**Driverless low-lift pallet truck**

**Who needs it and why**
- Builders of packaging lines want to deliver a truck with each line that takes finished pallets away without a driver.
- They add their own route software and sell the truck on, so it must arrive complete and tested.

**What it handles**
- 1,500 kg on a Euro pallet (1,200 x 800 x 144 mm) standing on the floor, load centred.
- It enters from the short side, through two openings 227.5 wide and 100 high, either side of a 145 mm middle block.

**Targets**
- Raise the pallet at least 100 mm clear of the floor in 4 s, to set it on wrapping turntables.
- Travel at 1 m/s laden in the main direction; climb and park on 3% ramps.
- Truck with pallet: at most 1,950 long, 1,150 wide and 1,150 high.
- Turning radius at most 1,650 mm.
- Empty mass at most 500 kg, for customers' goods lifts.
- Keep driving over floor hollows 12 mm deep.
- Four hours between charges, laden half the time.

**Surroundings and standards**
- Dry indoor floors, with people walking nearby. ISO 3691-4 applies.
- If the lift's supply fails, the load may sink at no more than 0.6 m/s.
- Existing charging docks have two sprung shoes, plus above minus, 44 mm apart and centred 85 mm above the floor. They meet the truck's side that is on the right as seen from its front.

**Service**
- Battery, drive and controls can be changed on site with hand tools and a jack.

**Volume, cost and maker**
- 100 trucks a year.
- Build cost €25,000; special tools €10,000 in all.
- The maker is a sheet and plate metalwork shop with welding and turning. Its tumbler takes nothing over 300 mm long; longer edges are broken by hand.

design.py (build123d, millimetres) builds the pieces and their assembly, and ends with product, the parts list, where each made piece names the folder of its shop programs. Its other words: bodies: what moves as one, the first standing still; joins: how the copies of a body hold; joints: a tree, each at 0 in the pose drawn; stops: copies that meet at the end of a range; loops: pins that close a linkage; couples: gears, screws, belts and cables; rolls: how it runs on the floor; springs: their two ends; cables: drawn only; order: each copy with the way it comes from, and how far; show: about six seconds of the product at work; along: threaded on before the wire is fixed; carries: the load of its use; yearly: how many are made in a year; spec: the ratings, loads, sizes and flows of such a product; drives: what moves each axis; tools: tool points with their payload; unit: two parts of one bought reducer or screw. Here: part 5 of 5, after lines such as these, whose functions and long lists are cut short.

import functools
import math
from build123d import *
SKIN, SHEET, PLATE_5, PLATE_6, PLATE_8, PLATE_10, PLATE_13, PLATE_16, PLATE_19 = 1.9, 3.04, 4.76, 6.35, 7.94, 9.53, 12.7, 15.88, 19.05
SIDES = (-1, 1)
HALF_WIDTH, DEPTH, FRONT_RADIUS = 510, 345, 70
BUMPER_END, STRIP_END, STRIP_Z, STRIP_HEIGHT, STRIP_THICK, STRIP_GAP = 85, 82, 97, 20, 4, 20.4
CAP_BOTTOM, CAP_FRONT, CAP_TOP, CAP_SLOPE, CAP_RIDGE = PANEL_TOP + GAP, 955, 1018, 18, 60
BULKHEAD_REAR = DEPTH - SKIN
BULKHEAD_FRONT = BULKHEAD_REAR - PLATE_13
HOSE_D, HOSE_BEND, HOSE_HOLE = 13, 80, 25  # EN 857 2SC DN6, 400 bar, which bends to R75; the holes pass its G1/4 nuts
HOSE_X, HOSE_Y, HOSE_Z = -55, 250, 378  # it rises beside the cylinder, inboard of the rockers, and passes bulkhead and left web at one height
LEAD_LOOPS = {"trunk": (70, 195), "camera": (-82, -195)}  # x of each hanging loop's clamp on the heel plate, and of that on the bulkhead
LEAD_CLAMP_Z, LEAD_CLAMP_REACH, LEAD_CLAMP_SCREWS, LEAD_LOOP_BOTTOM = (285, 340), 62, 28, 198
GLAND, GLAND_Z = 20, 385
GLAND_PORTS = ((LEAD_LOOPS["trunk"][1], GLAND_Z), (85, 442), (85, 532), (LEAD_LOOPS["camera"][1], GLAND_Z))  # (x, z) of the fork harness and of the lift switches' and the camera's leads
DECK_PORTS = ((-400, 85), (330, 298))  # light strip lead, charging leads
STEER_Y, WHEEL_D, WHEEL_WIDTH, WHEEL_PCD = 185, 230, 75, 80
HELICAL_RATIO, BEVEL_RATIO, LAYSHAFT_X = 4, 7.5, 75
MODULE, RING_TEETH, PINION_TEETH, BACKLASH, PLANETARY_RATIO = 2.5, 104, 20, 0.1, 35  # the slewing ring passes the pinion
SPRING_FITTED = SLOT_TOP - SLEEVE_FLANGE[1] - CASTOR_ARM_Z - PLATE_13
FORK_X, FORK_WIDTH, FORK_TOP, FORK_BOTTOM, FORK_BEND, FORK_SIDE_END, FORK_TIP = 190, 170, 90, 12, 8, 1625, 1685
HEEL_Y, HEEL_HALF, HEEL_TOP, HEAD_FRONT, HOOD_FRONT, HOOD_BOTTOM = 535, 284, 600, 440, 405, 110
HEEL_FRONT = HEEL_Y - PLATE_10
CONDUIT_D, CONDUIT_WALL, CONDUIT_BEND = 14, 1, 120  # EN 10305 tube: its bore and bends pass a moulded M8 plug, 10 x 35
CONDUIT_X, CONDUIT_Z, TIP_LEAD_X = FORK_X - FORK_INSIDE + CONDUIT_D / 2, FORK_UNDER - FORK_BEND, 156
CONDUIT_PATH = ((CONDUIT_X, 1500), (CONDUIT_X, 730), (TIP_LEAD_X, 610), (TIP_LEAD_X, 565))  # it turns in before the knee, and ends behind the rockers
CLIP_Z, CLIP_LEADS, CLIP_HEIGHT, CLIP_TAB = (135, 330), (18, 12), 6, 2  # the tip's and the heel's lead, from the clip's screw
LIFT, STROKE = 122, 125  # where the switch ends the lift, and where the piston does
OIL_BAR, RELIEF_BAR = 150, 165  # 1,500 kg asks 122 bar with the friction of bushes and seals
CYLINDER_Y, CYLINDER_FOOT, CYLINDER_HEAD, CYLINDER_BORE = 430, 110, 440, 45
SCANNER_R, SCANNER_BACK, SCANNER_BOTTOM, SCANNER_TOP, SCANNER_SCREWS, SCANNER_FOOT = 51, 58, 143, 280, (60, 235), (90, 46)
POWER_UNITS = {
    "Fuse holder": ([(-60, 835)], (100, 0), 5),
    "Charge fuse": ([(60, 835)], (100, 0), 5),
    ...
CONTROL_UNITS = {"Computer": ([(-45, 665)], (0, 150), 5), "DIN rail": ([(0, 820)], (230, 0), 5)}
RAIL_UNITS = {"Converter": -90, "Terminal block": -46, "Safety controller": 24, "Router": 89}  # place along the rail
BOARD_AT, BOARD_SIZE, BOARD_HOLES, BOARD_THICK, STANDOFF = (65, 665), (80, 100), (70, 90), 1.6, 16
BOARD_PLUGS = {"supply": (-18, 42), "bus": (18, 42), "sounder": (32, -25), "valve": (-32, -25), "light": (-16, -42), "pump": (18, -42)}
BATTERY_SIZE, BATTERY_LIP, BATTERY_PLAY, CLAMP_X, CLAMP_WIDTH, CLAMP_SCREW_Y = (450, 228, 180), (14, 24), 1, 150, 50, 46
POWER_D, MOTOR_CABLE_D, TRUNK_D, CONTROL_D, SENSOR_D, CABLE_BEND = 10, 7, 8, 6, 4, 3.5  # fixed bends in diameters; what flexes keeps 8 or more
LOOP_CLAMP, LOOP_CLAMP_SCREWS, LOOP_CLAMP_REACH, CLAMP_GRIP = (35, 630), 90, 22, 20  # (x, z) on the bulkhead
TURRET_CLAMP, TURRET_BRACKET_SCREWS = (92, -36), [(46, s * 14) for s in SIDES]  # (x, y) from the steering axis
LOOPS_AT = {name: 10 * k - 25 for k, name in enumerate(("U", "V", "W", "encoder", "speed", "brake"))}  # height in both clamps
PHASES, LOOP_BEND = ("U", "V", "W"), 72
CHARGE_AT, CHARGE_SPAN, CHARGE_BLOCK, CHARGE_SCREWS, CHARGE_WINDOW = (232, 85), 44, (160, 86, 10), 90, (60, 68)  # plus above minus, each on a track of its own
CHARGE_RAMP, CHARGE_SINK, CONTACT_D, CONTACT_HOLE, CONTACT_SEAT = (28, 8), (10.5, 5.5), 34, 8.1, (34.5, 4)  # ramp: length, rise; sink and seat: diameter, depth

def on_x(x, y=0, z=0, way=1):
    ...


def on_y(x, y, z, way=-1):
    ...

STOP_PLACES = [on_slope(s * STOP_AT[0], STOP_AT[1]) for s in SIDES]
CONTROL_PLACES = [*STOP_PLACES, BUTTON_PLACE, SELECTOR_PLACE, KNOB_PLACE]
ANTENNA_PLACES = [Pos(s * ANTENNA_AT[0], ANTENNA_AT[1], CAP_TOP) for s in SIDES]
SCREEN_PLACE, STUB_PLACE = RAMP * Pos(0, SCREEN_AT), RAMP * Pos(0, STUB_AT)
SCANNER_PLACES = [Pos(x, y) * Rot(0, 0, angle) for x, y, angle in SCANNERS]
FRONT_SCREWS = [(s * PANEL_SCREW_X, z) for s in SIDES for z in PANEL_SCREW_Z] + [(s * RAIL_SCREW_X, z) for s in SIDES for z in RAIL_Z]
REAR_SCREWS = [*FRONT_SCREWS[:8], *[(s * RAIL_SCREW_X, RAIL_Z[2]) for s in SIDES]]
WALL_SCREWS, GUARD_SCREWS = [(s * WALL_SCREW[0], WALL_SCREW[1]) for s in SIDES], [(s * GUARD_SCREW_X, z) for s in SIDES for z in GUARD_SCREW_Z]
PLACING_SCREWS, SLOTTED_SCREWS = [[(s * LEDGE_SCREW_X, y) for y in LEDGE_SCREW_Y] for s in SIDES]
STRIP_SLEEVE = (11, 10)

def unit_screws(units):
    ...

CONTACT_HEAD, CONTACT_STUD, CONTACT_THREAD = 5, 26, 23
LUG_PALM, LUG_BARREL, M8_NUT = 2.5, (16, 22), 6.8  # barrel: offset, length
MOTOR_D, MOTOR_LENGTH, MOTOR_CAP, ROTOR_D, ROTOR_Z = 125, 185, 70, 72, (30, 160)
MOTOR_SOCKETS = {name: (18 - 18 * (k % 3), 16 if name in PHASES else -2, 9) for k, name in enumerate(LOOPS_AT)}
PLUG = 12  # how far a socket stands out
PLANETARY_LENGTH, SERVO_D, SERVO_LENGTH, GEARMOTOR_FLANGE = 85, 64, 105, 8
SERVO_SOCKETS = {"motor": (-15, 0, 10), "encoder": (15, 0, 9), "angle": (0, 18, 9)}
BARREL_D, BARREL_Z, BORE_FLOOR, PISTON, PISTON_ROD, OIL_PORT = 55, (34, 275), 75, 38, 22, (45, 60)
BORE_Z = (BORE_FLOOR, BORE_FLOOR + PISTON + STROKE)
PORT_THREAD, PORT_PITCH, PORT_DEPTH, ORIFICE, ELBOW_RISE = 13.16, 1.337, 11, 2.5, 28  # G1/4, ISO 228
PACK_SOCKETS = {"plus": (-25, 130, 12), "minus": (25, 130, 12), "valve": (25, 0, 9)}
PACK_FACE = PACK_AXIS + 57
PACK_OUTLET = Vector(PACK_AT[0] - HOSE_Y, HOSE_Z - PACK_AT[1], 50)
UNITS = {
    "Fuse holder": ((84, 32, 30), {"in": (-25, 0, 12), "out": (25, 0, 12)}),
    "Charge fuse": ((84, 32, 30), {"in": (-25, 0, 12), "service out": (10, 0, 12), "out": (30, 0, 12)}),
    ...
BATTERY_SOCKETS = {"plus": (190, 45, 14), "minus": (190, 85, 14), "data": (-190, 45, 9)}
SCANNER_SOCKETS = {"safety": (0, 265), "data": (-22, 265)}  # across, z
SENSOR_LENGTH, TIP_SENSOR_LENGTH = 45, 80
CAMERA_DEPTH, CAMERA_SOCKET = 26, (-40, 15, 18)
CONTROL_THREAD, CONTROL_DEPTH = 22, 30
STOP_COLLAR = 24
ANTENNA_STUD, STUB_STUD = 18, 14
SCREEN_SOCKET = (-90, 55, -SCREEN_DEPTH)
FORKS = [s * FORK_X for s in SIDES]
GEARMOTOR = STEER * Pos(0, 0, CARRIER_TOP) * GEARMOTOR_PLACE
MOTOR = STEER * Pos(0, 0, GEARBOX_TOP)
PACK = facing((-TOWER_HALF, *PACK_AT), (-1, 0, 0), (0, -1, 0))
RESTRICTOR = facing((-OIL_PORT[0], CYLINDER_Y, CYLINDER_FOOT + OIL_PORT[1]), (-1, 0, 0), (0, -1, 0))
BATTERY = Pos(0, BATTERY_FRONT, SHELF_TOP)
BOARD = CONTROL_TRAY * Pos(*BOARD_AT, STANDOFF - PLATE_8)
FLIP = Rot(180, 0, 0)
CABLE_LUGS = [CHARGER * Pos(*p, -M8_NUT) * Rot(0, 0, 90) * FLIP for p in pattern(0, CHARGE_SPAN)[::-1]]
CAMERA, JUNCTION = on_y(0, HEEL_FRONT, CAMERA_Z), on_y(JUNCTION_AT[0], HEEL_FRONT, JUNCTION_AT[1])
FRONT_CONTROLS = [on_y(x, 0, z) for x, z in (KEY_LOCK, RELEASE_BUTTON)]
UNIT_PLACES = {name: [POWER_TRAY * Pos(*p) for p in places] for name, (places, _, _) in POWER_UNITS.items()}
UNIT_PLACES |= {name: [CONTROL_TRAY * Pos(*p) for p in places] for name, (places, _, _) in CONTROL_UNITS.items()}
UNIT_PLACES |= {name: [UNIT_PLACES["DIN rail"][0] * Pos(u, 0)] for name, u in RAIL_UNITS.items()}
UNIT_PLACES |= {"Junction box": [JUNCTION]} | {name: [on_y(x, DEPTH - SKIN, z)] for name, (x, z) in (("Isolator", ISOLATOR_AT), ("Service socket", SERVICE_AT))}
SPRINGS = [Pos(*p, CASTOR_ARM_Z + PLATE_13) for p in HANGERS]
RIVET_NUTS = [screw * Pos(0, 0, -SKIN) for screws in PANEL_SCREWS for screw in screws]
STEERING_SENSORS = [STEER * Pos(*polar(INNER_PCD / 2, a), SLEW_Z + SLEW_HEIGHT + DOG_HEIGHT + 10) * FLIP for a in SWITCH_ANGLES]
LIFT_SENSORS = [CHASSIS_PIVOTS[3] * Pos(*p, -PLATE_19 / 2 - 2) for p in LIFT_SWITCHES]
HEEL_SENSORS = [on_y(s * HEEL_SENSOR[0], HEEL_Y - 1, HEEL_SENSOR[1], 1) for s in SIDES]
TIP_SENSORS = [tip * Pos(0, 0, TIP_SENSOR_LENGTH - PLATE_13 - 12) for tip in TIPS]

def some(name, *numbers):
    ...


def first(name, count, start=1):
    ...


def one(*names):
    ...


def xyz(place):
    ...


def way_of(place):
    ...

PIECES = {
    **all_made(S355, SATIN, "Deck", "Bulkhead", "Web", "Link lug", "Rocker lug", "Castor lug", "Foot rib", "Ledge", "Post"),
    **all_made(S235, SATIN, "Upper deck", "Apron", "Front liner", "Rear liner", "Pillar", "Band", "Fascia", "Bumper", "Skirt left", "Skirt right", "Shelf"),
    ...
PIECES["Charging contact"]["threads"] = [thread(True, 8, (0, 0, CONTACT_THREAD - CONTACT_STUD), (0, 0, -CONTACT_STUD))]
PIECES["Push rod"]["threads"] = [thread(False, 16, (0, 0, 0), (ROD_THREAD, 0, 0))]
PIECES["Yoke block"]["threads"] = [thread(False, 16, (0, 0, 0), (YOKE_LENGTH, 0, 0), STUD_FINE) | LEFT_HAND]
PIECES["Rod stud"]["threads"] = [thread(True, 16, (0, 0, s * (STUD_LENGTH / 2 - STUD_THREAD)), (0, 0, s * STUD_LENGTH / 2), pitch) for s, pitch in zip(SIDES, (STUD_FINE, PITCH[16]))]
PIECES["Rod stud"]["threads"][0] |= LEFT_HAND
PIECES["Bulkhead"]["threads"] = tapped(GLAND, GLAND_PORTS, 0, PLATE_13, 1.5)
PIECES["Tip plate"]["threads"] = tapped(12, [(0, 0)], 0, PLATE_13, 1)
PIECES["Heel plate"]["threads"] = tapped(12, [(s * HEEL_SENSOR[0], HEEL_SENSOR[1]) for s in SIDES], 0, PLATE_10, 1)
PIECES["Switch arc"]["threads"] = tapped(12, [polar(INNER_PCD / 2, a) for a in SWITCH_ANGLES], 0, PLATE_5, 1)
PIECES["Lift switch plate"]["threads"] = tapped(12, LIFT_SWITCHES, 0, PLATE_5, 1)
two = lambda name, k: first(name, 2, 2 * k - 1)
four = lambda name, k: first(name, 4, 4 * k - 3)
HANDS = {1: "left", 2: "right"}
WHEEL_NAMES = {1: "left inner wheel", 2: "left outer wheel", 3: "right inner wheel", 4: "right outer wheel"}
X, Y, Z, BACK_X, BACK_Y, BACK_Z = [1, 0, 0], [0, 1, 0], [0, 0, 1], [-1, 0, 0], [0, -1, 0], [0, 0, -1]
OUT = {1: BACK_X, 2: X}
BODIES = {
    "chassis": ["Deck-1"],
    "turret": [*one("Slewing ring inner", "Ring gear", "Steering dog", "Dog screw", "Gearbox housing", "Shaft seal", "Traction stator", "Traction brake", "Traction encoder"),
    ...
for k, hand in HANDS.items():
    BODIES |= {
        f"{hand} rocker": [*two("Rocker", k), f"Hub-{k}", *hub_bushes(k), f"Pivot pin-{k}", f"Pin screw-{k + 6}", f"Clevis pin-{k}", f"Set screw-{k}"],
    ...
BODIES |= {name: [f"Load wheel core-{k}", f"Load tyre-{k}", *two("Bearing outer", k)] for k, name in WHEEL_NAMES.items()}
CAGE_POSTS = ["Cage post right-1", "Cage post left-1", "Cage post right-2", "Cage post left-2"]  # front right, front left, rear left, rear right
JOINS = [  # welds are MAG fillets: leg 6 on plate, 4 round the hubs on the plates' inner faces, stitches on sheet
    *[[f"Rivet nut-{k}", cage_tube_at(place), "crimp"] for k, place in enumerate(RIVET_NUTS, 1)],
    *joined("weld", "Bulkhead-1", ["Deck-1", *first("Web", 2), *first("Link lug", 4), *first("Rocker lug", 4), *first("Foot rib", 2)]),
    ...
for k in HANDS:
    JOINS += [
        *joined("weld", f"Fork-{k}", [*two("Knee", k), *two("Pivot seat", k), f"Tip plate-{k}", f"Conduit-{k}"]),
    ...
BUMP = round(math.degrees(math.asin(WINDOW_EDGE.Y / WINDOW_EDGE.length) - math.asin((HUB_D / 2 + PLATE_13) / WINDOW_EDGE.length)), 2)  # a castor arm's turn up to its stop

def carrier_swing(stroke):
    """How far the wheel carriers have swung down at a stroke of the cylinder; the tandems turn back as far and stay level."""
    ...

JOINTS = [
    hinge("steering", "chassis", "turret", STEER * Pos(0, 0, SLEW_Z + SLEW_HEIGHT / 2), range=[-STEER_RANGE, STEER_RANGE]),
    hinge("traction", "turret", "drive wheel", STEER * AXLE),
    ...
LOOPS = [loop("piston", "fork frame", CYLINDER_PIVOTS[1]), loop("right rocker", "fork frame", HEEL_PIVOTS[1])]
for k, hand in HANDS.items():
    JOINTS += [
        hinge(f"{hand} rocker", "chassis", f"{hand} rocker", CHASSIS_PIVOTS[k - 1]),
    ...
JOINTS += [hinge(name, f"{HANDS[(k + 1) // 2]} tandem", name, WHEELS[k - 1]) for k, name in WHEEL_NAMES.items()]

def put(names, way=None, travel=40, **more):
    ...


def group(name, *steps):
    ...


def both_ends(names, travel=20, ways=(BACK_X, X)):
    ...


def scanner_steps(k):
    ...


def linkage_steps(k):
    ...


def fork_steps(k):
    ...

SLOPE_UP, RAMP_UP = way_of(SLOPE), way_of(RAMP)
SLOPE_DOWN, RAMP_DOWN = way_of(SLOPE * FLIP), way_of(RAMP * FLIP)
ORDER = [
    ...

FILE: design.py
    put("@carrier", Z, 440), put(first("Ledge washer", len(SLOTTED_SCREWS)), Z), put(first("Ledge screw", len(PLACING_SCREWS + SLOTTED_SCREWS)), Z),
    group("slewing ring", put(one("Slewing ring outer", "Slewing ring inner")), put(first("Dowel", 2), Z, 20)),
    group("traction motor", put(one("Traction stator", "Traction rotor", "Traction brake", "Traction encoder")), put("Gearbox input-1", BACK_Z), put("Input screw-1", BACK_Z, 25)),
    group("drive unit", put([*one("Gearbox housing", "Gearbox output", "Gearbox layshaft", "Shaft seal"), *first("Taper bearing", 2)]),
          put(one("Drive rim", "Drive tyre"), BACK_X, 150), put(first("Wheel screw", 5), BACK_X, 30),
          put("Ring gear-1", Z), put("@slewing ring", Z), put(first("Inner ring screw", 8), Z, 60), put("Steering dog-1", Z), put("Dog screw-1", Z),
          put("@traction motor", Z, 120), put(first("Motor screw", 4), Z, 30)),
    # With the front panel and the turret's bracket off and the cabinet jacked up, eight screws free the drive unit, and it comes out downward through the wheel well.
    put("@drive unit", BACK_Z, 560), put(first("Outer ring screw", 8), Z),
    put(first("Switch post", 2), Z), put("Switch arc-1", Z, 330), put(first("Arc screw", 2), Z, 50), put(first("Limit switch", 3), Z), put(first("Sensor nut", 3), Z),
    group("cylinder", put(one("Cylinder barrel", "Cylinder rod")), put(first("Cylinder bush", 2), X, 25)),
    put("@cylinder", Y, 80), put("Cylinder pin-1", X, 60), put("Pin screw-11", X, 20),
    put("Port restrictor-1", BACK_X, 20), put("Hose clamp-1", Z), put(first("Hose clamp screw", 2), Z, 65),
    put(["Trunk clamp-2", "Lead clamp-2"], Y), put(four("Lead clamp screw", 2), Y, 15),
    *linkage_steps(1), *linkage_steps(2), fork_steps(1), fork_steps(2),
    group("fork frame", put("Heel plate-1"), put(first("Head rib", 2), BACK_Y), put("@fork 1", BACK_Y, 1200), put("@fork 2", BACK_Y, 1200), put("Head plate-1", Z),
          put(first("Tip sensor", 2), Y, 90), put(first("Sensor nut", 2, 8), BACK_Y, 30), put(first("Nose", 2), Y, 70), put(first("Nose screw", 4), Y, 75),
          put(first("Heel sensor", 2), Y, 60), put(first("Sensor nut", 2, 6), BACK_Y, 50), put(one("Camera", "Junction box"), BACK_Y), put(first("Heel screw", 4), BACK_Y, 15),
          put(one("Trunk clamp", "Lead clamp") + first("Lead clip", 4), BACK_Y), put(four("Lead clamp screw", 1) + first("Clip screw", 4), BACK_Y, 15),
          put("@linkage 1", BACK_Z, 160), put("@linkage 2", BACK_Z, 160), put(first("Keeper", 4), BACK_Z, 15), put(first("Keeper screw", 8), BACK_Z, 15),
          put("@link 1", BACK_Y, 80), put("@link 2", BACK_Y, 80), *[put(some("Hub pin", k, k + 2), OUT[k], 165) for k in HANDS], *[put(some("Pin screw", k, k + 2), OUT[k], 20) for k in HANDS]),
    put("@fork frame", Y, 150), put("Cylinder pin-2", X, 60), put("Pin screw-12", path=[[20, 0, 0], [0, -50, 0], [0, 0, 280]]),
    *[put([f"Pivot pin-{k}", f"Lug pin-{k}"], OUT[k], 130) for k in HANDS], *[put(some("Pin screw", k + 4, k + 6), OUT[k], 20) for k in HANDS],
    group("lift switches", put("Lift switch plate-1"), put(first("Limit switch", 2, 4), BACK_X, 30), put(first("Sensor nut", 2, 4), BACK_X, 45)),
    put("@lift switches", path=[[-20, 0, 0], [0, -1, 0]]), put(first("Switch plate screw", 2), BACK_X, 15),
    put("Loop clamp-1", Z, 120), put(first("Loop clamp screw", 2), BACK_Y, 15),
    group("turret clamp", put("Turret bracket-1"), put("Loop clamp-2", BACK_X), put(two("Loop clamp screw", 2), BACK_X, 15)),
    put("@turret clamp", Z, 200), put(first("Turret bracket screw", 2), Z, 20),
    group("cage", put(CAGE_POSTS[0]), put(["Foot rail-1", *first("Cross rail", 2)], BACK_X), put(CAGE_POSTS[1], BACK_X), put(first("Head rail", 2), Y), put(CAGE_POSTS[3], Y),
          put("Cross rail-3", BACK_X), put(CAGE_POSTS[2], BACK_X), *both_ends(first("Foot stub", 2), ways=(X, BACK_X)), put(first("Tube plug", 4), Z, 10),
          *both_ends(first("Stub plug", 2), 10, (X, BACK_X)),
          *[put([f"Rivet nut-{k}" for k, nut in enumerate(RIVET_NUTS, 1) if way_of(nut) == way], way, 15) for way in (BACK_Y, Y)]),
    put("@cage", Z, 450), *[put(two("Cage screw", k), path=[[0, 0, 35], [0, 40 * s, 0]]) for k, s in zip(HANDS, SIDES)],
    # Shelf, trays, power pack, scanners and battery go in, and come out again, through the cage's openings.
    put("Shelf-1", BACK_Y, 340), put(first("Battery guide", 2), Z), put(first("Shelf screw", 4), Z, 30),
    group("power tray", put("Power tray-1"), put([*one(*[name for name in POWER_UNITS if name != "Contactor"]), *first("Contactor", 4)], X),
          put(first("Power unit screw", len(unit_screws(POWER_UNITS))), X, 15)),
    group("control tray", put("Control tray-1"), put(first("Standoff", 4), X, 20), put(one(*CONTROL_UNITS), BACK_X), put(first("Computer screw", 2) + first("Rail screw", 2), BACK_X, 15),
          put(one(*RAIL_UNITS), BACK_X), put("Output board-1", BACK_X), put(first("Board screw", 4), BACK_X, 10)),
    put(four("Tray spacer", 1), X), put("@power tray", X, 250), put(four("Tray screw", 1), X, 35), put(four("Tray spacer", 2), BACK_X), put("@control tray", BACK_X, 250), put(four("Tray screw", 2), BACK_X, 35),
    put("Power pack-1", path=[[-110, 0, 0], [0, 0, 70], [-170, 0, 0]]), put(first("Pack screw", 2), BACK_X, 25), *scanner_steps(1), *scanner_steps(2), *scanner_steps(3),
    put("Battery-1", BACK_Y, 320), put(first("Battery clamp", 2), Z), put(first("Clamp screw", 4), Z, 15),
    group("bracket 1", put("Cap bracket-1"), put(first("Clinch nut", 3), Z, 10)), group("bracket 2", put("Cap bracket-2"), put(first("Clinch nut", 3, 4), Z, 10)),
    group("top", put("Top cap-1"), *[put([f"Stop collar-{k}", f"Stop head-{k}"], SLOPE_UP) for k in HANDS], put(one("Button bezel", "Button cap"), SLOPE_UP),
          put(one("Selector bezel", "Selector lever"), SLOPE_UP), put("Mode knob-1", SLOPE_UP), put(first("Panel nut", 5), SLOPE_DOWN),
          put(first("Antenna", 2), Z), put(first("Antenna nut", 2), BACK_Z, 20), put("Stub antenna-1", RAMP_UP), put("Stub nut-1", RAMP_DOWN, 15),
          put(one("Screen", "Screen glass"), RAMP_UP, 60), put(first("Screen screw", 4), RAMP_DOWN, 10), put("@bracket 1", BACK_Z, 50), put("@bracket 2", BACK_Z, 50)),
    put("Rear wall-1", Z, 650), put(first("Rear screw", len(REAR_SCREWS)) + first("Wall screw", len(WALL_SCREWS)), Y, 20),
    put(one("Isolator", "Service socket"), path=[[0, -55, 0], [200, 0, 0]]), put(first("Isolator screw", 4) + first("Socket screw", 4), Y, 15),
    group("guard", put("Guard bow-1"), *both_ends(one("Guard cheek left", "Guard cheek right"))), put("@guard", path=[[0, 5, 0], [0, 0, 850]]),
    *[put(two("Guard screw", k), path=[[0, 85, 0], [120 * s, 0, 0]]) for k, s in zip(HANDS, SIDES)],
    put("@top", Z, 60), *[put(first("Top screw", 3, 3 * k - 2), path=[[0, 0, -50], [-120 * s, 0, 0]]) for k, s in zip(HANDS, SIDES)],
    *[put(one(f"{level} cover {hand}"), OUT[k], 100) for k, hand in HANDS.items() for level in ("Lower", "Upper")],
    put(first("Cover screw", 5) + first("Cover screw", 5, 11), BACK_Y, 20), put(first("Cover screw", 5, 6) + first("Cover screw", 5, 16), Y, 20),
    group("front", put("Front panel-1"), put(one("Key lock", "Release button"), BACK_Y), put(first("Panel nut", 2, 6), Y)),
    put("@front", BACK_Y), put(first("Front screw", len(FRONT_SCREWS)), BACK_Y, 20),
    put("Heel hood-1", path=[[0, 10, 0], [0, 0, 660]]), put(first("Hood screw", 4), Z, 15), put(first("Hood screw", 2, 5), BACK_X, 15), put(first("Hood screw", 2, 7), X, 15),
]

# ---------------------------------------------------------------- cables

def socket(name, port, copy=1):
    (_, _, high), ports = UNITS[name]
    return "fork frame" if name == "Junction box" else "chassis", UNIT_PLACES[name][copy - 1] * Pos(*ports[port][:2], high + PLUG)


def sockets(body, place, ports, height):
    return {name: (body, place * Pos(*port[:2], height)) for name, port in ports.items()}


def behind(place, depth, body="chassis"):
    """The plug at the back of a control or sensor."""
    return body, place * Pos(0, 0, -depth) * FLIP


def corners(start, way, end):
    """way: straight runs, each to a new x, y or z (a bare letter: to that of the end), with r for a wider bend there; what follows | moves with the end."""
    goal = (end[1] * Pos(0, 0, PLUG)).position
    body, points = start[0], [(start[0], start[1].position, 0), (start[0], (start[1] * Pos(0, 0, PLUG)).position, 0)]
    for run in way.split():
        if run == "|":
            body = end[0]
            continue
        new = {word[0]: float(word[1:] or getattr(goal, word[0].upper())) for word in run.split(",")}
        points.append((body, Vector(*[new.get(axis, old) for axis, old in zip("xyz", points[-1][1])]), new.get("r", 0)))
    points += [(end[0], goal, 0), (end[0], end[1].position, 0)]
    kept = points[:1]
    for (body, p, radius), (_, after, _) in zip(points[1:], points[2:]):
        if (p - kept[-1][1]).cross(after - p).length > 1:
            kept.append((body, p, radius))
    return kept + points[-1:]


def cable(d, finish, start, way, end):
    points = corners(start, way, end)
    ways = [(b - a).normalized() for (_, a, _), (_, b, _) in zip(points, points[1:])]
    through = [(*points[0][:2], ways[0])]
    for (body, p, radius), a, b in zip(points[1:], ways, ways[1:]):
        tangent = (radius or CABLE_BEND * d) * math.tan(math.radians(a.get_angle(b)) / 2)
        through += [(body, p - a * tangent, a), (body, p + b * tangent, b)]
    through.append((*points[-1][:2], ways[-1]))
    through = [point for point, after in zip(through, through[1:]) if point is through[0] or (after[1] - point[1]).length > 2] + through[-1:]
    return {"d": d, "finish": finish, "through": [[body, [round(v, 1) for v in p], [round(v, 3) for v in w]] for body, p, w in through]}


def motor_loop(name):
    """Up from the motor, through the turret's clamp, and three quarters round the steering axis to the bulkhead's."""
    x, rear = TURRET_CLAMP[0] - LOOP_CLAMP_REACH, BULKHEAD_FRONT - LOOP_CLAMP_REACH
    front = STEER_Y + TURRET_CLAMP[1] - CLAMP_GRIP / 2 - LOOP_BEND
    wide = (rear - front) / 2
    return f"z{LOOP_CLAMP[1] + LOOPS_AT[name]} x{x} y{front},r{LOOP_BEND} x{x - LOOP_BEND - wide},r{wide} | y{rear},r{wide}"


def hanging_loop(name):
    """Down through the heel plate's clamp, round a half circle, and up through the bulkhead's clamp to the gland.
    The half circle rolls up by half the lift, and stays 9 clear of the knee."""
    moving, fixed = [Vector(x, y) for x, y in zip(LEAD_LOOPS[name], (HEEL_FRONT - LEAD_CLAMP_REACH, BULKHEAD_REAR + LEAD_CLAMP_REACH))]
    radius, middle = (fixed - moving).length / 2, (fixed + moving) / 2
    side, tip = [LEAD_LOOP_BOTTOM + radius * (1 - k * math.tan(math.radians(30))) for k in (1, 2)]
    return f"x{moving.X},y{moving.Y} z{side},r{radius} x{middle.X},y{middle.Y},z{tip},r{radius} | x{fixed.X},y{fixed.Y},z{side},r{radius} z{GLAND_Z}"


RED, DARK, ORANGE, GREY, YELLOW, GREEN, VIOLET = [f"{colour} rubber" for colour in ("#c0281e", "black", "#e06a10", "grey", "#e5c100", "#2e8b3a", "#6a3d9a")]
battery = sockets("chassis", BATTERY, BATTERY_SOCKETS, BATTERY_SIZE[2] + PLUG)
pack = sockets("chassis", PACK, PACK_SOCKETS, PACK_FACE + PLUG)
motor = sockets("turret", MOTOR, MOTOR_SOCKETS, MOTOR_LENGTH + MOTOR_CAP + PLUG)
servo = sockets("chassis", GEARMOTOR, SERVO_SOCKETS, PLANETARY_LENGTH + SERVO_LENGTH + PLUG)
board = sockets("chassis", BOARD, BOARD_PLUGS, BOARD_THICK + 8)
traction, steering, safety, terminal, computer, router, junction, minus = [functools.partial(socket, name) for name in (
    "Traction controller", "Steering controller", "Safety controller", "Terminal block", "Computer", "Router", "Junction box", "Minus bar")]
contactor = functools.partial(socket, "Contactor")
fuses, isolator, service = [functools.partial(socket, name) for name in ("Branch fuses", "Isolator", "Service socket")]
contacts = [("chassis", lug * Pos(0, *LUG_BARREL)) for lug in CABLE_LUGS]
UP_THE_PORT = [f"x465 x400,y{DECK_PORTS[1][1] + s * 7} x{DECK_PORTS[1][0]}" for s in SIDES]
scanners = [{name: ("chassis", place * on_x(SCANNER_BACK + PLUG, *p)) for name, p in SCANNER_SOCKETS.items()} for place in SCANNER_PLACES]
steering_switches = [behind(place, SENSOR_LENGTH + PLUG) for place in STEERING_SENSORS]
lift_switches = [behind(place, SENSOR_LENGTH + PLUG) for place in LIFT_SENSORS]
heel_sensors = [behind(place, SENSOR_LENGTH + PLUG, "fork frame") for place in HEEL_SENSORS]
tip_sensors = [behind(place, TIP_SENSOR_LENGTH + PLUG, "fork frame") for place in TIP_SENSORS]
left_stop, right_stop, button, selector, knob, key, release = [behind(place, CONTROL_DEPTH) for place in CONTROL_PLACES + FRONT_CONTROLS]
oil_port, oil_outlet = ("barrel", RESTRICTOR * on_y(0, ELBOW_RISE, -HOSE_X - OIL_PORT[0], 1)), ("chassis", PACK * Pos(PACK_OUTLET) * FLIP)
camera = ("fork frame", CAMERA * on_y(*CAMERA_SOCKET, 1) * Pos(0, 0, PLUG))
light_strip = ("chassis", on_y(DECK_PORTS[0][0], SHEET + STRIP_SLEEVE[1], STRIP_Z, 1))
IN_CONDUIT = [" ".join(["y1575", f"y1520,x{s * CONDUIT_X},z{CONDUIT_Z}", *[f"x{s * x},y{y},r{CONDUIT_BEND}" for x, y in CONDUIT_PATH[1:3]], f"y{HEEL_FRONT - CLIP_HEIGHT}"])
              for s in SIDES]  # then up between hub and heel plate, through both clips
TO_THE_CLIP = [f"y460 z150 x{s * (TIP_LEAD_X + CLIP_LEADS[0] - CLIP_LEADS[1])},y{HEEL_FRONT - CLIP_HEIGHT}" for s in SIDES]

CABLES = [
    # Battery and drive rails
    cable(POWER_D, RED, battery["plus"], "z945 y20 x355 y z", socket("Fuse holder", "in")),
    cable(POWER_D, RED, socket("Fuse holder", "out"), "x z955 y225 z", isolator("in")),
    cable(POWER_D, RED, isolator("out"), "y165 z x445 y", contactor("in", 1)),
    cable(POWER_D, RED, contactor("out", 1), "x380 y,z", contactor("in", 2)),
    cable(POWER_D, RED, contactor("out", 2), "x385 y80 z y", traction("plus")),
    cable(POWER_D, RED, contactor("branch", 2), "x380 y,z", contactor("in", 3)),
    cable(POWER_D, RED, contactor("out", 3), "x395 z590 y20 x-290 y x-425 z", pack["plus"]),
    cable(POWER_D, DARK, pack["minus"], "x-425 z575 x-290 y20 x340 y z", minus("pump")),
    cable(POWER_D, DARK, traction("minus"), "x370 z525 y220 z y", minus("traction")),
    cable(POWER_D, DARK, minus("battery"), "x340 y30 x265 z935 y x", battery["minus"]),
    cable(CONTROL_D, RED, traction("branch"), "x350 y,z", fuses("steering in")),
    cable(CONTROL_D, RED, fuses("steering out"), "x340 y,z", steering("plus")),
    cable(CONTROL_D, DARK, steering("minus"), "x360 z520 y z", minus("steering")),
    # Charging
    cable(POWER_D, RED, isolator("charge"), "y x270 z955 x345 z", socket("Charge fuse", "in")),
    cable(POWER_D, RED, socket("Charge fuse", "out"), "x355 y200 x425 y z", contactor("in", 4)),
    cable(POWER_D, RED, contacts[0], f"{UP_THE_PORT[0]} z310 x445,y200 z y", contactor("out", 4)),
    cable(POWER_D, DARK, contacts[1], f"{UP_THE_PORT[1]} z335 x420,y z590 x350 z", minus("charge")),
    cable(POWER_D, RED, service("plus"), "y x345,z790 z", socket("Charge fuse", "service out")),
    cable(POWER_D, DARK, service("minus"), "y z545 x415 z", minus("service")),
    cable(SENSOR_D, GREY, service("pilot"), "y285 x285,z700 y325 z745 x-390 y z", safety("pilot")),
    # Drive unit. The traction motor's six leads are drag chain cable, laced into an upright band that winds like a clock spring under the shelf: R65 at the least, and no twist
    *[cable(MOTOR_CABLE_D, ORANGE, motor[name], f"{motor_loop(name)} x220 y40 {way}", traction(name)) for name, way in zip(PHASES, ("x355 y z", "x380 z y", "x350 y z"))],
    cable(CONTROL_D, GREEN, motor["encoder"], f"{motor_loop('encoder')} x220 y40 x372 y z", traction("encoder")),
    cable(TRUNK_D, ORANGE, servo["motor"], "z588 x-20,y32 x350 z y", steering("motor")),
    cable(CONTROL_D, GREEN, servo["encoder"], "z570 y20 z360 x340 y z", steering("encoder")),
    # Key circuit and control rail
    cable(CONTROL_D, RED, isolator("branch"), "y240 z790 x280 y310 z x325 y", fuses("control in")),
    cable(SENSOR_D, GREY, key, "y50 x325 z500 y z", fuses("key")),
    cable(SENSOR_D, RED, fuses("traction key"), "x320 z425 y x350 z", traction("key")),
    cable(SENSOR_D, RED, fuses("steering key"), "x325 y x355 z", steering("key")),
    cable(SENSOR_D, RED, fuses("remote"), "x325 y335 x295 z x-390 y", socket("Converter", "remote")),
    cable(SENSOR_D, RED, fuses("control out"), "x335 y335 x300 z x-390 y", socket("Converter", "plus")),
    cable(SENSOR_D, DARK, minus("converter"), "x320 z690 y330 z x-390 y", socket("Converter", "minus")),
    cable(CONTROL_D, GREY, socket("Converter", "out"), "x-445 y180 x-395 y,z", terminal("in")),
    cable(CONTROL_D, GREY, terminal("computer"), "x-395 z765 y315 z y", computer("supply")),
    cable(CONTROL_D, GREY, terminal("safety"), "x-400 z810 y265 z y", safety("supply")),
    cable(SENSOR_D, GREY, terminal("router"), "x-420 y", router("supply")),
    cable(CONTROL_D, GREY, terminal("board"), "x-360 z y", board["supply"]),
    # Stop circuit
    cable(CONTROL_D, YELLOW, left_stop, "z x-420 y", safety("left stop")),
    cable(CONTROL_D, YELLOW, right_stop, "z910 x270 y40 x-355 y x-400 z", safety("right stop")),
    cable(CONTROL_D, YELLOW, scanners[0]["safety"], "x270 z310 y30 x-460 z785 y x-415 z", safety("front scanner")),
    cable(CONTROL_D, YELLOW, scanners[1]["safety"], "y z310 x-490 z", safety("rear scanner")),
    cable(CONTROL_D, YELLOW, scanners[2]["safety"], "y165 z320 x275 y40 x-430 z670 x-400,y z", safety("right scanner")),
    cable(SENSOR_D, YELLOW, safety("first coil"), "x-450 y60 z955 x280 z x360 y", contactor("coil", 1)),
    cable(SENSOR_D, YELLOW, safety("second coil"), "x-410 z895 y200 x360 z y", contactor("coil", 2)),
    cable(SENSOR_D, YELLOW, safety("charge coil"), "x-390 y260 z780 y330 x320 y x360 z", contactor("coil", 4)),
    cable(SENSOR_D, YELLOW, safety("traction torque off"), "x-410 y220 z905 x230 y x340 z", traction("torque off")),
    cable(SENSOR_D, YELLOW, safety("steering torque off"), "x-425 y40 z670 x290 y90 z x330 y", steering("torque off")),
    cable(CONTROL_D, YELLOW, motor["brake"], f"{motor_loop('brake')} x200 y20 x-310 x-415,y60 z y", safety("brake")),
    cable(CONTROL_D, YELLOW, motor["speed"], f"{motor_loop('speed')} x200 y30 x-405 z y", safety("speed")),
    cable(CONTROL_D, YELLOW, servo["angle"], "z600 y20 x-400 y z", safety("angle")),
    cable(SENSOR_D, YELLOW, steering_switches[0], "z430 x-75 z560 y x-285 z760 x-390 z", safety("left")),
    cable(SENSOR_D, YELLOW, steering_switches[1], "z450 y293 x-150 y265 x-425 y z", safety("ahead")),
    cable(SENSOR_D, YELLOW, steering_switches[2], "z430 x-210 y220 x-335 z740 y x-390 z", safety("right")),
    # Controls
    cable(SENSOR_D, GREY, button, "z925 x-390 y255 z x-360 y225 z815 x-395 y z", safety("button")),
    cable(SENSOR_D, GREY, selector, "z905 x-325 y210 z x-395 y", safety("selector")),

    cable(SENSOR_D, GREY, knob, "z895 y155 x-390 y z", safety("knob")),
    cable(SENSOR_D, GREY, release, "y45 z955 x-390 z y", safety("release")),
    cable(HOSE_D, DARK, oil_port, f"| z,r{HOSE_BEND} y,r{HOSE_BEND}", oil_outlet),
    cable(CONTROL_D, GREY, lift_switches[0], f"x{GLAND_PORTS[1][0]} y378,z{GLAND_PORTS[1][1]} y310 x-230 y240 x-330 z560 x-415 z y", safety("lowered")),
    cable(CONTROL_D, GREY, lift_switches[1], f"x{GLAND_PORTS[2][0]} y378,z{GLAND_PORTS[2][1]} y310 x-230 y230 x-345 z740 y x-405 z", safety("raised")),
    cable(TRUNK_D, DARK, junction("trunk"), f"{hanging_loop('trunk')} y290 z465 x-160 x-220,y255 x-290 z545 x-410 y z", safety("forks")),
    cable(CONTROL_D, GREEN, camera, f"z325 {hanging_loop('camera')} y295 z490 y245 x-355 z y", computer("camera")),
    *[cable(SENSOR_D, GREY, tip_sensors[k - 1], f"{IN_CONDUIT[k - 1]} z y461 x", junction(f"{hand} tip")) for k, hand in HANDS.items()],
    *[cable(SENSOR_D, GREY, heel_sensors[k - 1], f"{TO_THE_CLIP[k - 1]} z y461 x", junction(f"{hand} heel")) for k, hand in HANDS.items()],
    # Output board
    cable(CONTROL_D, GREY, light_strip, "y85 z240 x-320 z y", board["light"]),
    cable(SENSOR_D, GREY, board["valve"], "x-315 z760 y115 x-395 z y", safety("valve in")),
    cable(SENSOR_D, GREY, safety("valve out"), "x-389 y30 x-420 z y", pack["valve"]),
    cable(SENSOR_D, GREY, board["pump"], "x-305 y45 x-230 z675 x280 y x365 z", contactor("coil", 3)),
    cable(SENSOR_D, GREY, board["sounder"], "x-300 y20 x280 y z455 x330 z", socket("Sounder", "in")),
    # CAN, Ethernet and radio
    cable(CONTROL_D, VIOLET, computer("bus"), "x-355 z760 x-280 y330 x290 z625 y x350 z", traction("bus in")),
    cable(CONTROL_D, VIOLET, traction("bus out"), "x350 y,z", steering("bus")),
    cable(SENSOR_D, VIOLET, computer("board"), "x-350 y,z", board["bus"]),
    cable(SENSOR_D, VIOLET, battery["data"], "z920 x-370 z y", computer("battery")),
    cable(CONTROL_D, GREEN, scanners[0]["data"], "y175 x270 y25 x-355 y85 z y", computer("front scanner")),
    cable(CONTROL_D, GREEN, scanners[1]["data"], "y145 z x-370 y", computer("rear scanner")),
    cable(CONTROL_D, GREEN, scanners[2]["data"], "x315 z370 y35 x-370 z y", computer("right scanner")),
    cable(CONTROL_D, GREEN, computer("network"), "x-390 y z", router("computer")),
    cable(CONTROL_D, GREEN, safety("network"), "x-415 z785 y z", router("safety")),
    cable(CONTROL_D, GREEN, behind(SCREEN_PLACE * Pos(SCREEN_SOCKET), PLUG), "z905 y305 x-355 z y", computer("screen")),
    cable(SENSOR_D, DARK, behind(ANTENNA_PLACES[0], ANTENNA_STUD), "z950 x-435 y x-395 z", router("left antenna")),
    cable(SENSOR_D, DARK, behind(ANTENNA_PLACES[1], ANTENNA_STUD), "z935 y35 x-390 z y", router("right antenna")),
    cable(SENSOR_D, DARK, behind(STUB_PLACE, STUB_STUD), "z895 y205 x-380 z855 y115 z y", router("stub")),
]


def piston_force(bar):
    return round(bar / 10 * math.pi * CYLINDER_BORE ** 2 / 4, -2)


product = {
    "name": "Driverless low-lift pallet truck, 1,500 kg",
    "yearly": 100,
    "pieces": PIECES,
    "bodies": BODIES,
    "joins": JOINS,
    "joints": JOINTS,
    "loops": LOOPS,
    "stops": [*[{"joint": f"{hand} castor arm", "at": end, "between": [f"Castor arm-{k}", stop]} for k, hand in HANDS.items() for end, stop in ((0, f"Hanger washer-{k}"), (BUMP, "Deck-1"))],
              *[{"joint": "lift", "at": end, "between": ["Cylinder rod-1", "Cylinder barrel-1"]} for end in (0, STROKE)]],
    "couples": [{"follows": "layshaft", "drive": "traction", "ratio": BEVEL_RATIO, "between": ["Gearbox layshaft-1", "Gearbox output-1"], "unit": True},
                {"follows": "traction rotor", "drive": "layshaft", "ratio": -HELICAL_RATIO, "between": ["Gearbox input-1", "Gearbox layshaft-1"], "unit": True},
                {"follows": "steering pinion", "drive": "steering", "ratio": -RING_TEETH / PINION_TEETH, "between": ["Pinion-1", "Ring gear-1"]},
                {"follows": "steering rotor", "drive": "steering pinion", "ratio": PLANETARY_RATIO, "between": ["Steering rotor-1", "Planetary output-1"], "unit": True}],
    "drives": [{"joint": "traction", "by": ["Traction stator-1", "Traction rotor-1"], "rated": 130, "peak": 260, "speed": 600, "brake": True},
               {"joint": "steering", "by": ["Steering stator-1", "Steering rotor-1"], "rated": 150, "peak": 300, "speed": 60},
               {"joint": "lift", "by": ["Cylinder barrel-1", "Cylinder rod-1"], "rated": piston_force(OIL_BAR), "peak": piston_force(RELIEF_BAR), "speed": 40}],
    "tools": [{"on": f"Fork-{k}", "at": [x, HEEL_Y + 600, FORK_TOP], "payload_kg": 750} for k, x in enumerate(FORKS, 1)],
    "carries": [{"on": first("Fork", 2), "newtons": 14715}],
    "springs": [{"copy": f"Spring-{k}", "from": [f"{HANDS[k]} castor arm", xyz(place)], "to": ["chassis", xyz(place * Pos(0, 0, SPRING_FITTED))]} for k, place in enumerate(SPRINGS, 1)],
    "rolls": {"along": Y, "wheels": [["traction", "Drive tyre-1"], *[[name, f"Load tyre-{k}"] for k, name in WHEEL_NAMES.items()],
                                     *[[f"{hand} castor wheel", f"Castor tyre-{k}"] for k, hand in HANDS.items()]]},
    # Rails. Leads of 24 V units are multi-core, with both poles; the ties that hold them to cage and trays are not drawn
    #   Battery rail, 51.2 V, 125 A fuse: battery, fuse, isolator; 25 mm2 to and from the minus bar. All else lies behind the isolator.
    #   Charging, 40 A: isolator, 63 A fuse, contactor 4, plus contact. That contact is dead until the truck stands in its dock and the BMS asks for charge.
    #   Service charging, 40 A: isolator, the same fuse, service socket, with no contactor between. A portable charger there wakes a BMS that has cut off and feeds the converter,
    #   so the brake's release and the lowering valve work again. The socket's pilot contact tells the safety controller to keep the drives off.
    #   Drive rail, 51.2 V, 100 A: isolator, contactors 1 and 2 in series; to the traction controller, contactor 3 and, by the 30 A fuse and 6 mm2, the steering controller.
    #   Key circuit, 51.2 V, 5 A fuse: key switch; to the converter's remote input and both controllers' key inputs, which feed their logic and precharge their
    #   DC links through resistors. Contactors 1 and 2 close only when both report ready.
    #   Control rail, 24 V, 10 A, 8.8 A drawn: isolator, 10 A fuse, converter, fused terminals; to computer, safety controller, router and output board.
    #   Logic rail, 5 V, 0.1 A: the output board's regulator.
    # Drivers and inputs
    #   Traction motor, 40 A, 80 A peak: traction controller, three orange single cores of 6 mm2. Its encoder: green cable.
    #   Steering servo, 10 A, 20 A peak: steering controller, orange 3 x 1.5 mm2. Its encoder: green cable.
    #   Pump motor, 35 A: contactor 3, 25 mm2. The coil of contactor 3, lowering valve, light strip and sounder: the output board's switches, grey leads.
    #   Safety controller, yellow leads, two channels each. In: both stop buttons, the three scanners, the second outputs of both encoders and three steering switches.
    #   Out: both drives' safe torque off, the brake's coil (24 V, 1 A), the coils of contactors 1, 2 and 4, and the lowering valve's lead.
    #   It picks the scanners' fields by speed and steering angle, and holds travel forks first, where the load hides the way, to 0.3 m/s.
    #   The rear fields take in both pockets beside the heel and the floor along both forks; the truck starts, turns and lowers only while they are clear.
    #   With the forks down they close round the triangle right behind the heel plate, which only the camera and the heel sensors watch.
    #   At a stop the drive brakes on a watched ramp; at rest, or if the ramp fails, torque goes off, the brake closes, the contactors drop and the forks stay where they are.
    #   Button, selector, mode knob, two lift switches and the release button, which frees the brake for pushing: safety controller, grey leads.
    #   Tip and heel sensors: junction box, then the black trunk to the safety controller.
    #   Drives, battery and output board: CAN from the computer, violet.
    #   The scanners' range data, camera and screen (both with their supply), and router: Ethernet to the computer, green; safety controller: Ethernet to the router.
    #   Antennas: router, black coax.
    "cables": CABLES,
    "order": ORDER,
    "show": [{"light": True, "seconds": 0.3},
             {"move": {"roll": 600}, "seconds": 1.4},
             *[{"move": {"lift": stroke, "left tandem": carrier_swing(stroke), "right tandem": carrier_swing(stroke)}, "seconds": 0.5, "steady": True}
               for stroke in (LIFT * k / 4 for k in range(1, 5))],
             {"move": {"roll": 0}, "seconds": 1.4},
             {"move": {"steering": 60}, "seconds": 1},
             {"move": {"steering": 0}, "seconds": 1}],
    "spec": {"size": [2 * HALF_WIDTH + CHARGE_BLOCK[2] + CONTACT_HEAD - CONTACT_SEAT[1], FORK_TIP, CAP_TOP + 12], "grams": 450000, "volts": 51.2,
             "loads": [{"in": "Cylinder barrel-1", "bar": RELIEF_BAR}, {"joint": "steering", "newton_metres": 300}, {"joint": "traction", "newton_metres": 260},
                       {"on": "Stop head-1", "newtons": 400, "way": SLOPE_DOWN, "at": xyz(STOP_PLACES[0] * Pos(0, 0, STOP_COLLAR))}],
             "flows": [{"of": "oil", "bar": RELIEF_BAR, "bore": 5, "in": [PORT_DEPTH + 1 - OIL_PORT[0], CYLINDER_Y, CYLINDER_FOOT + OIL_PORT[1]], "out": [0, CYLINDER_Y, CYLINDER_FOOT + BORE_Z[0] - 2]}]},
}
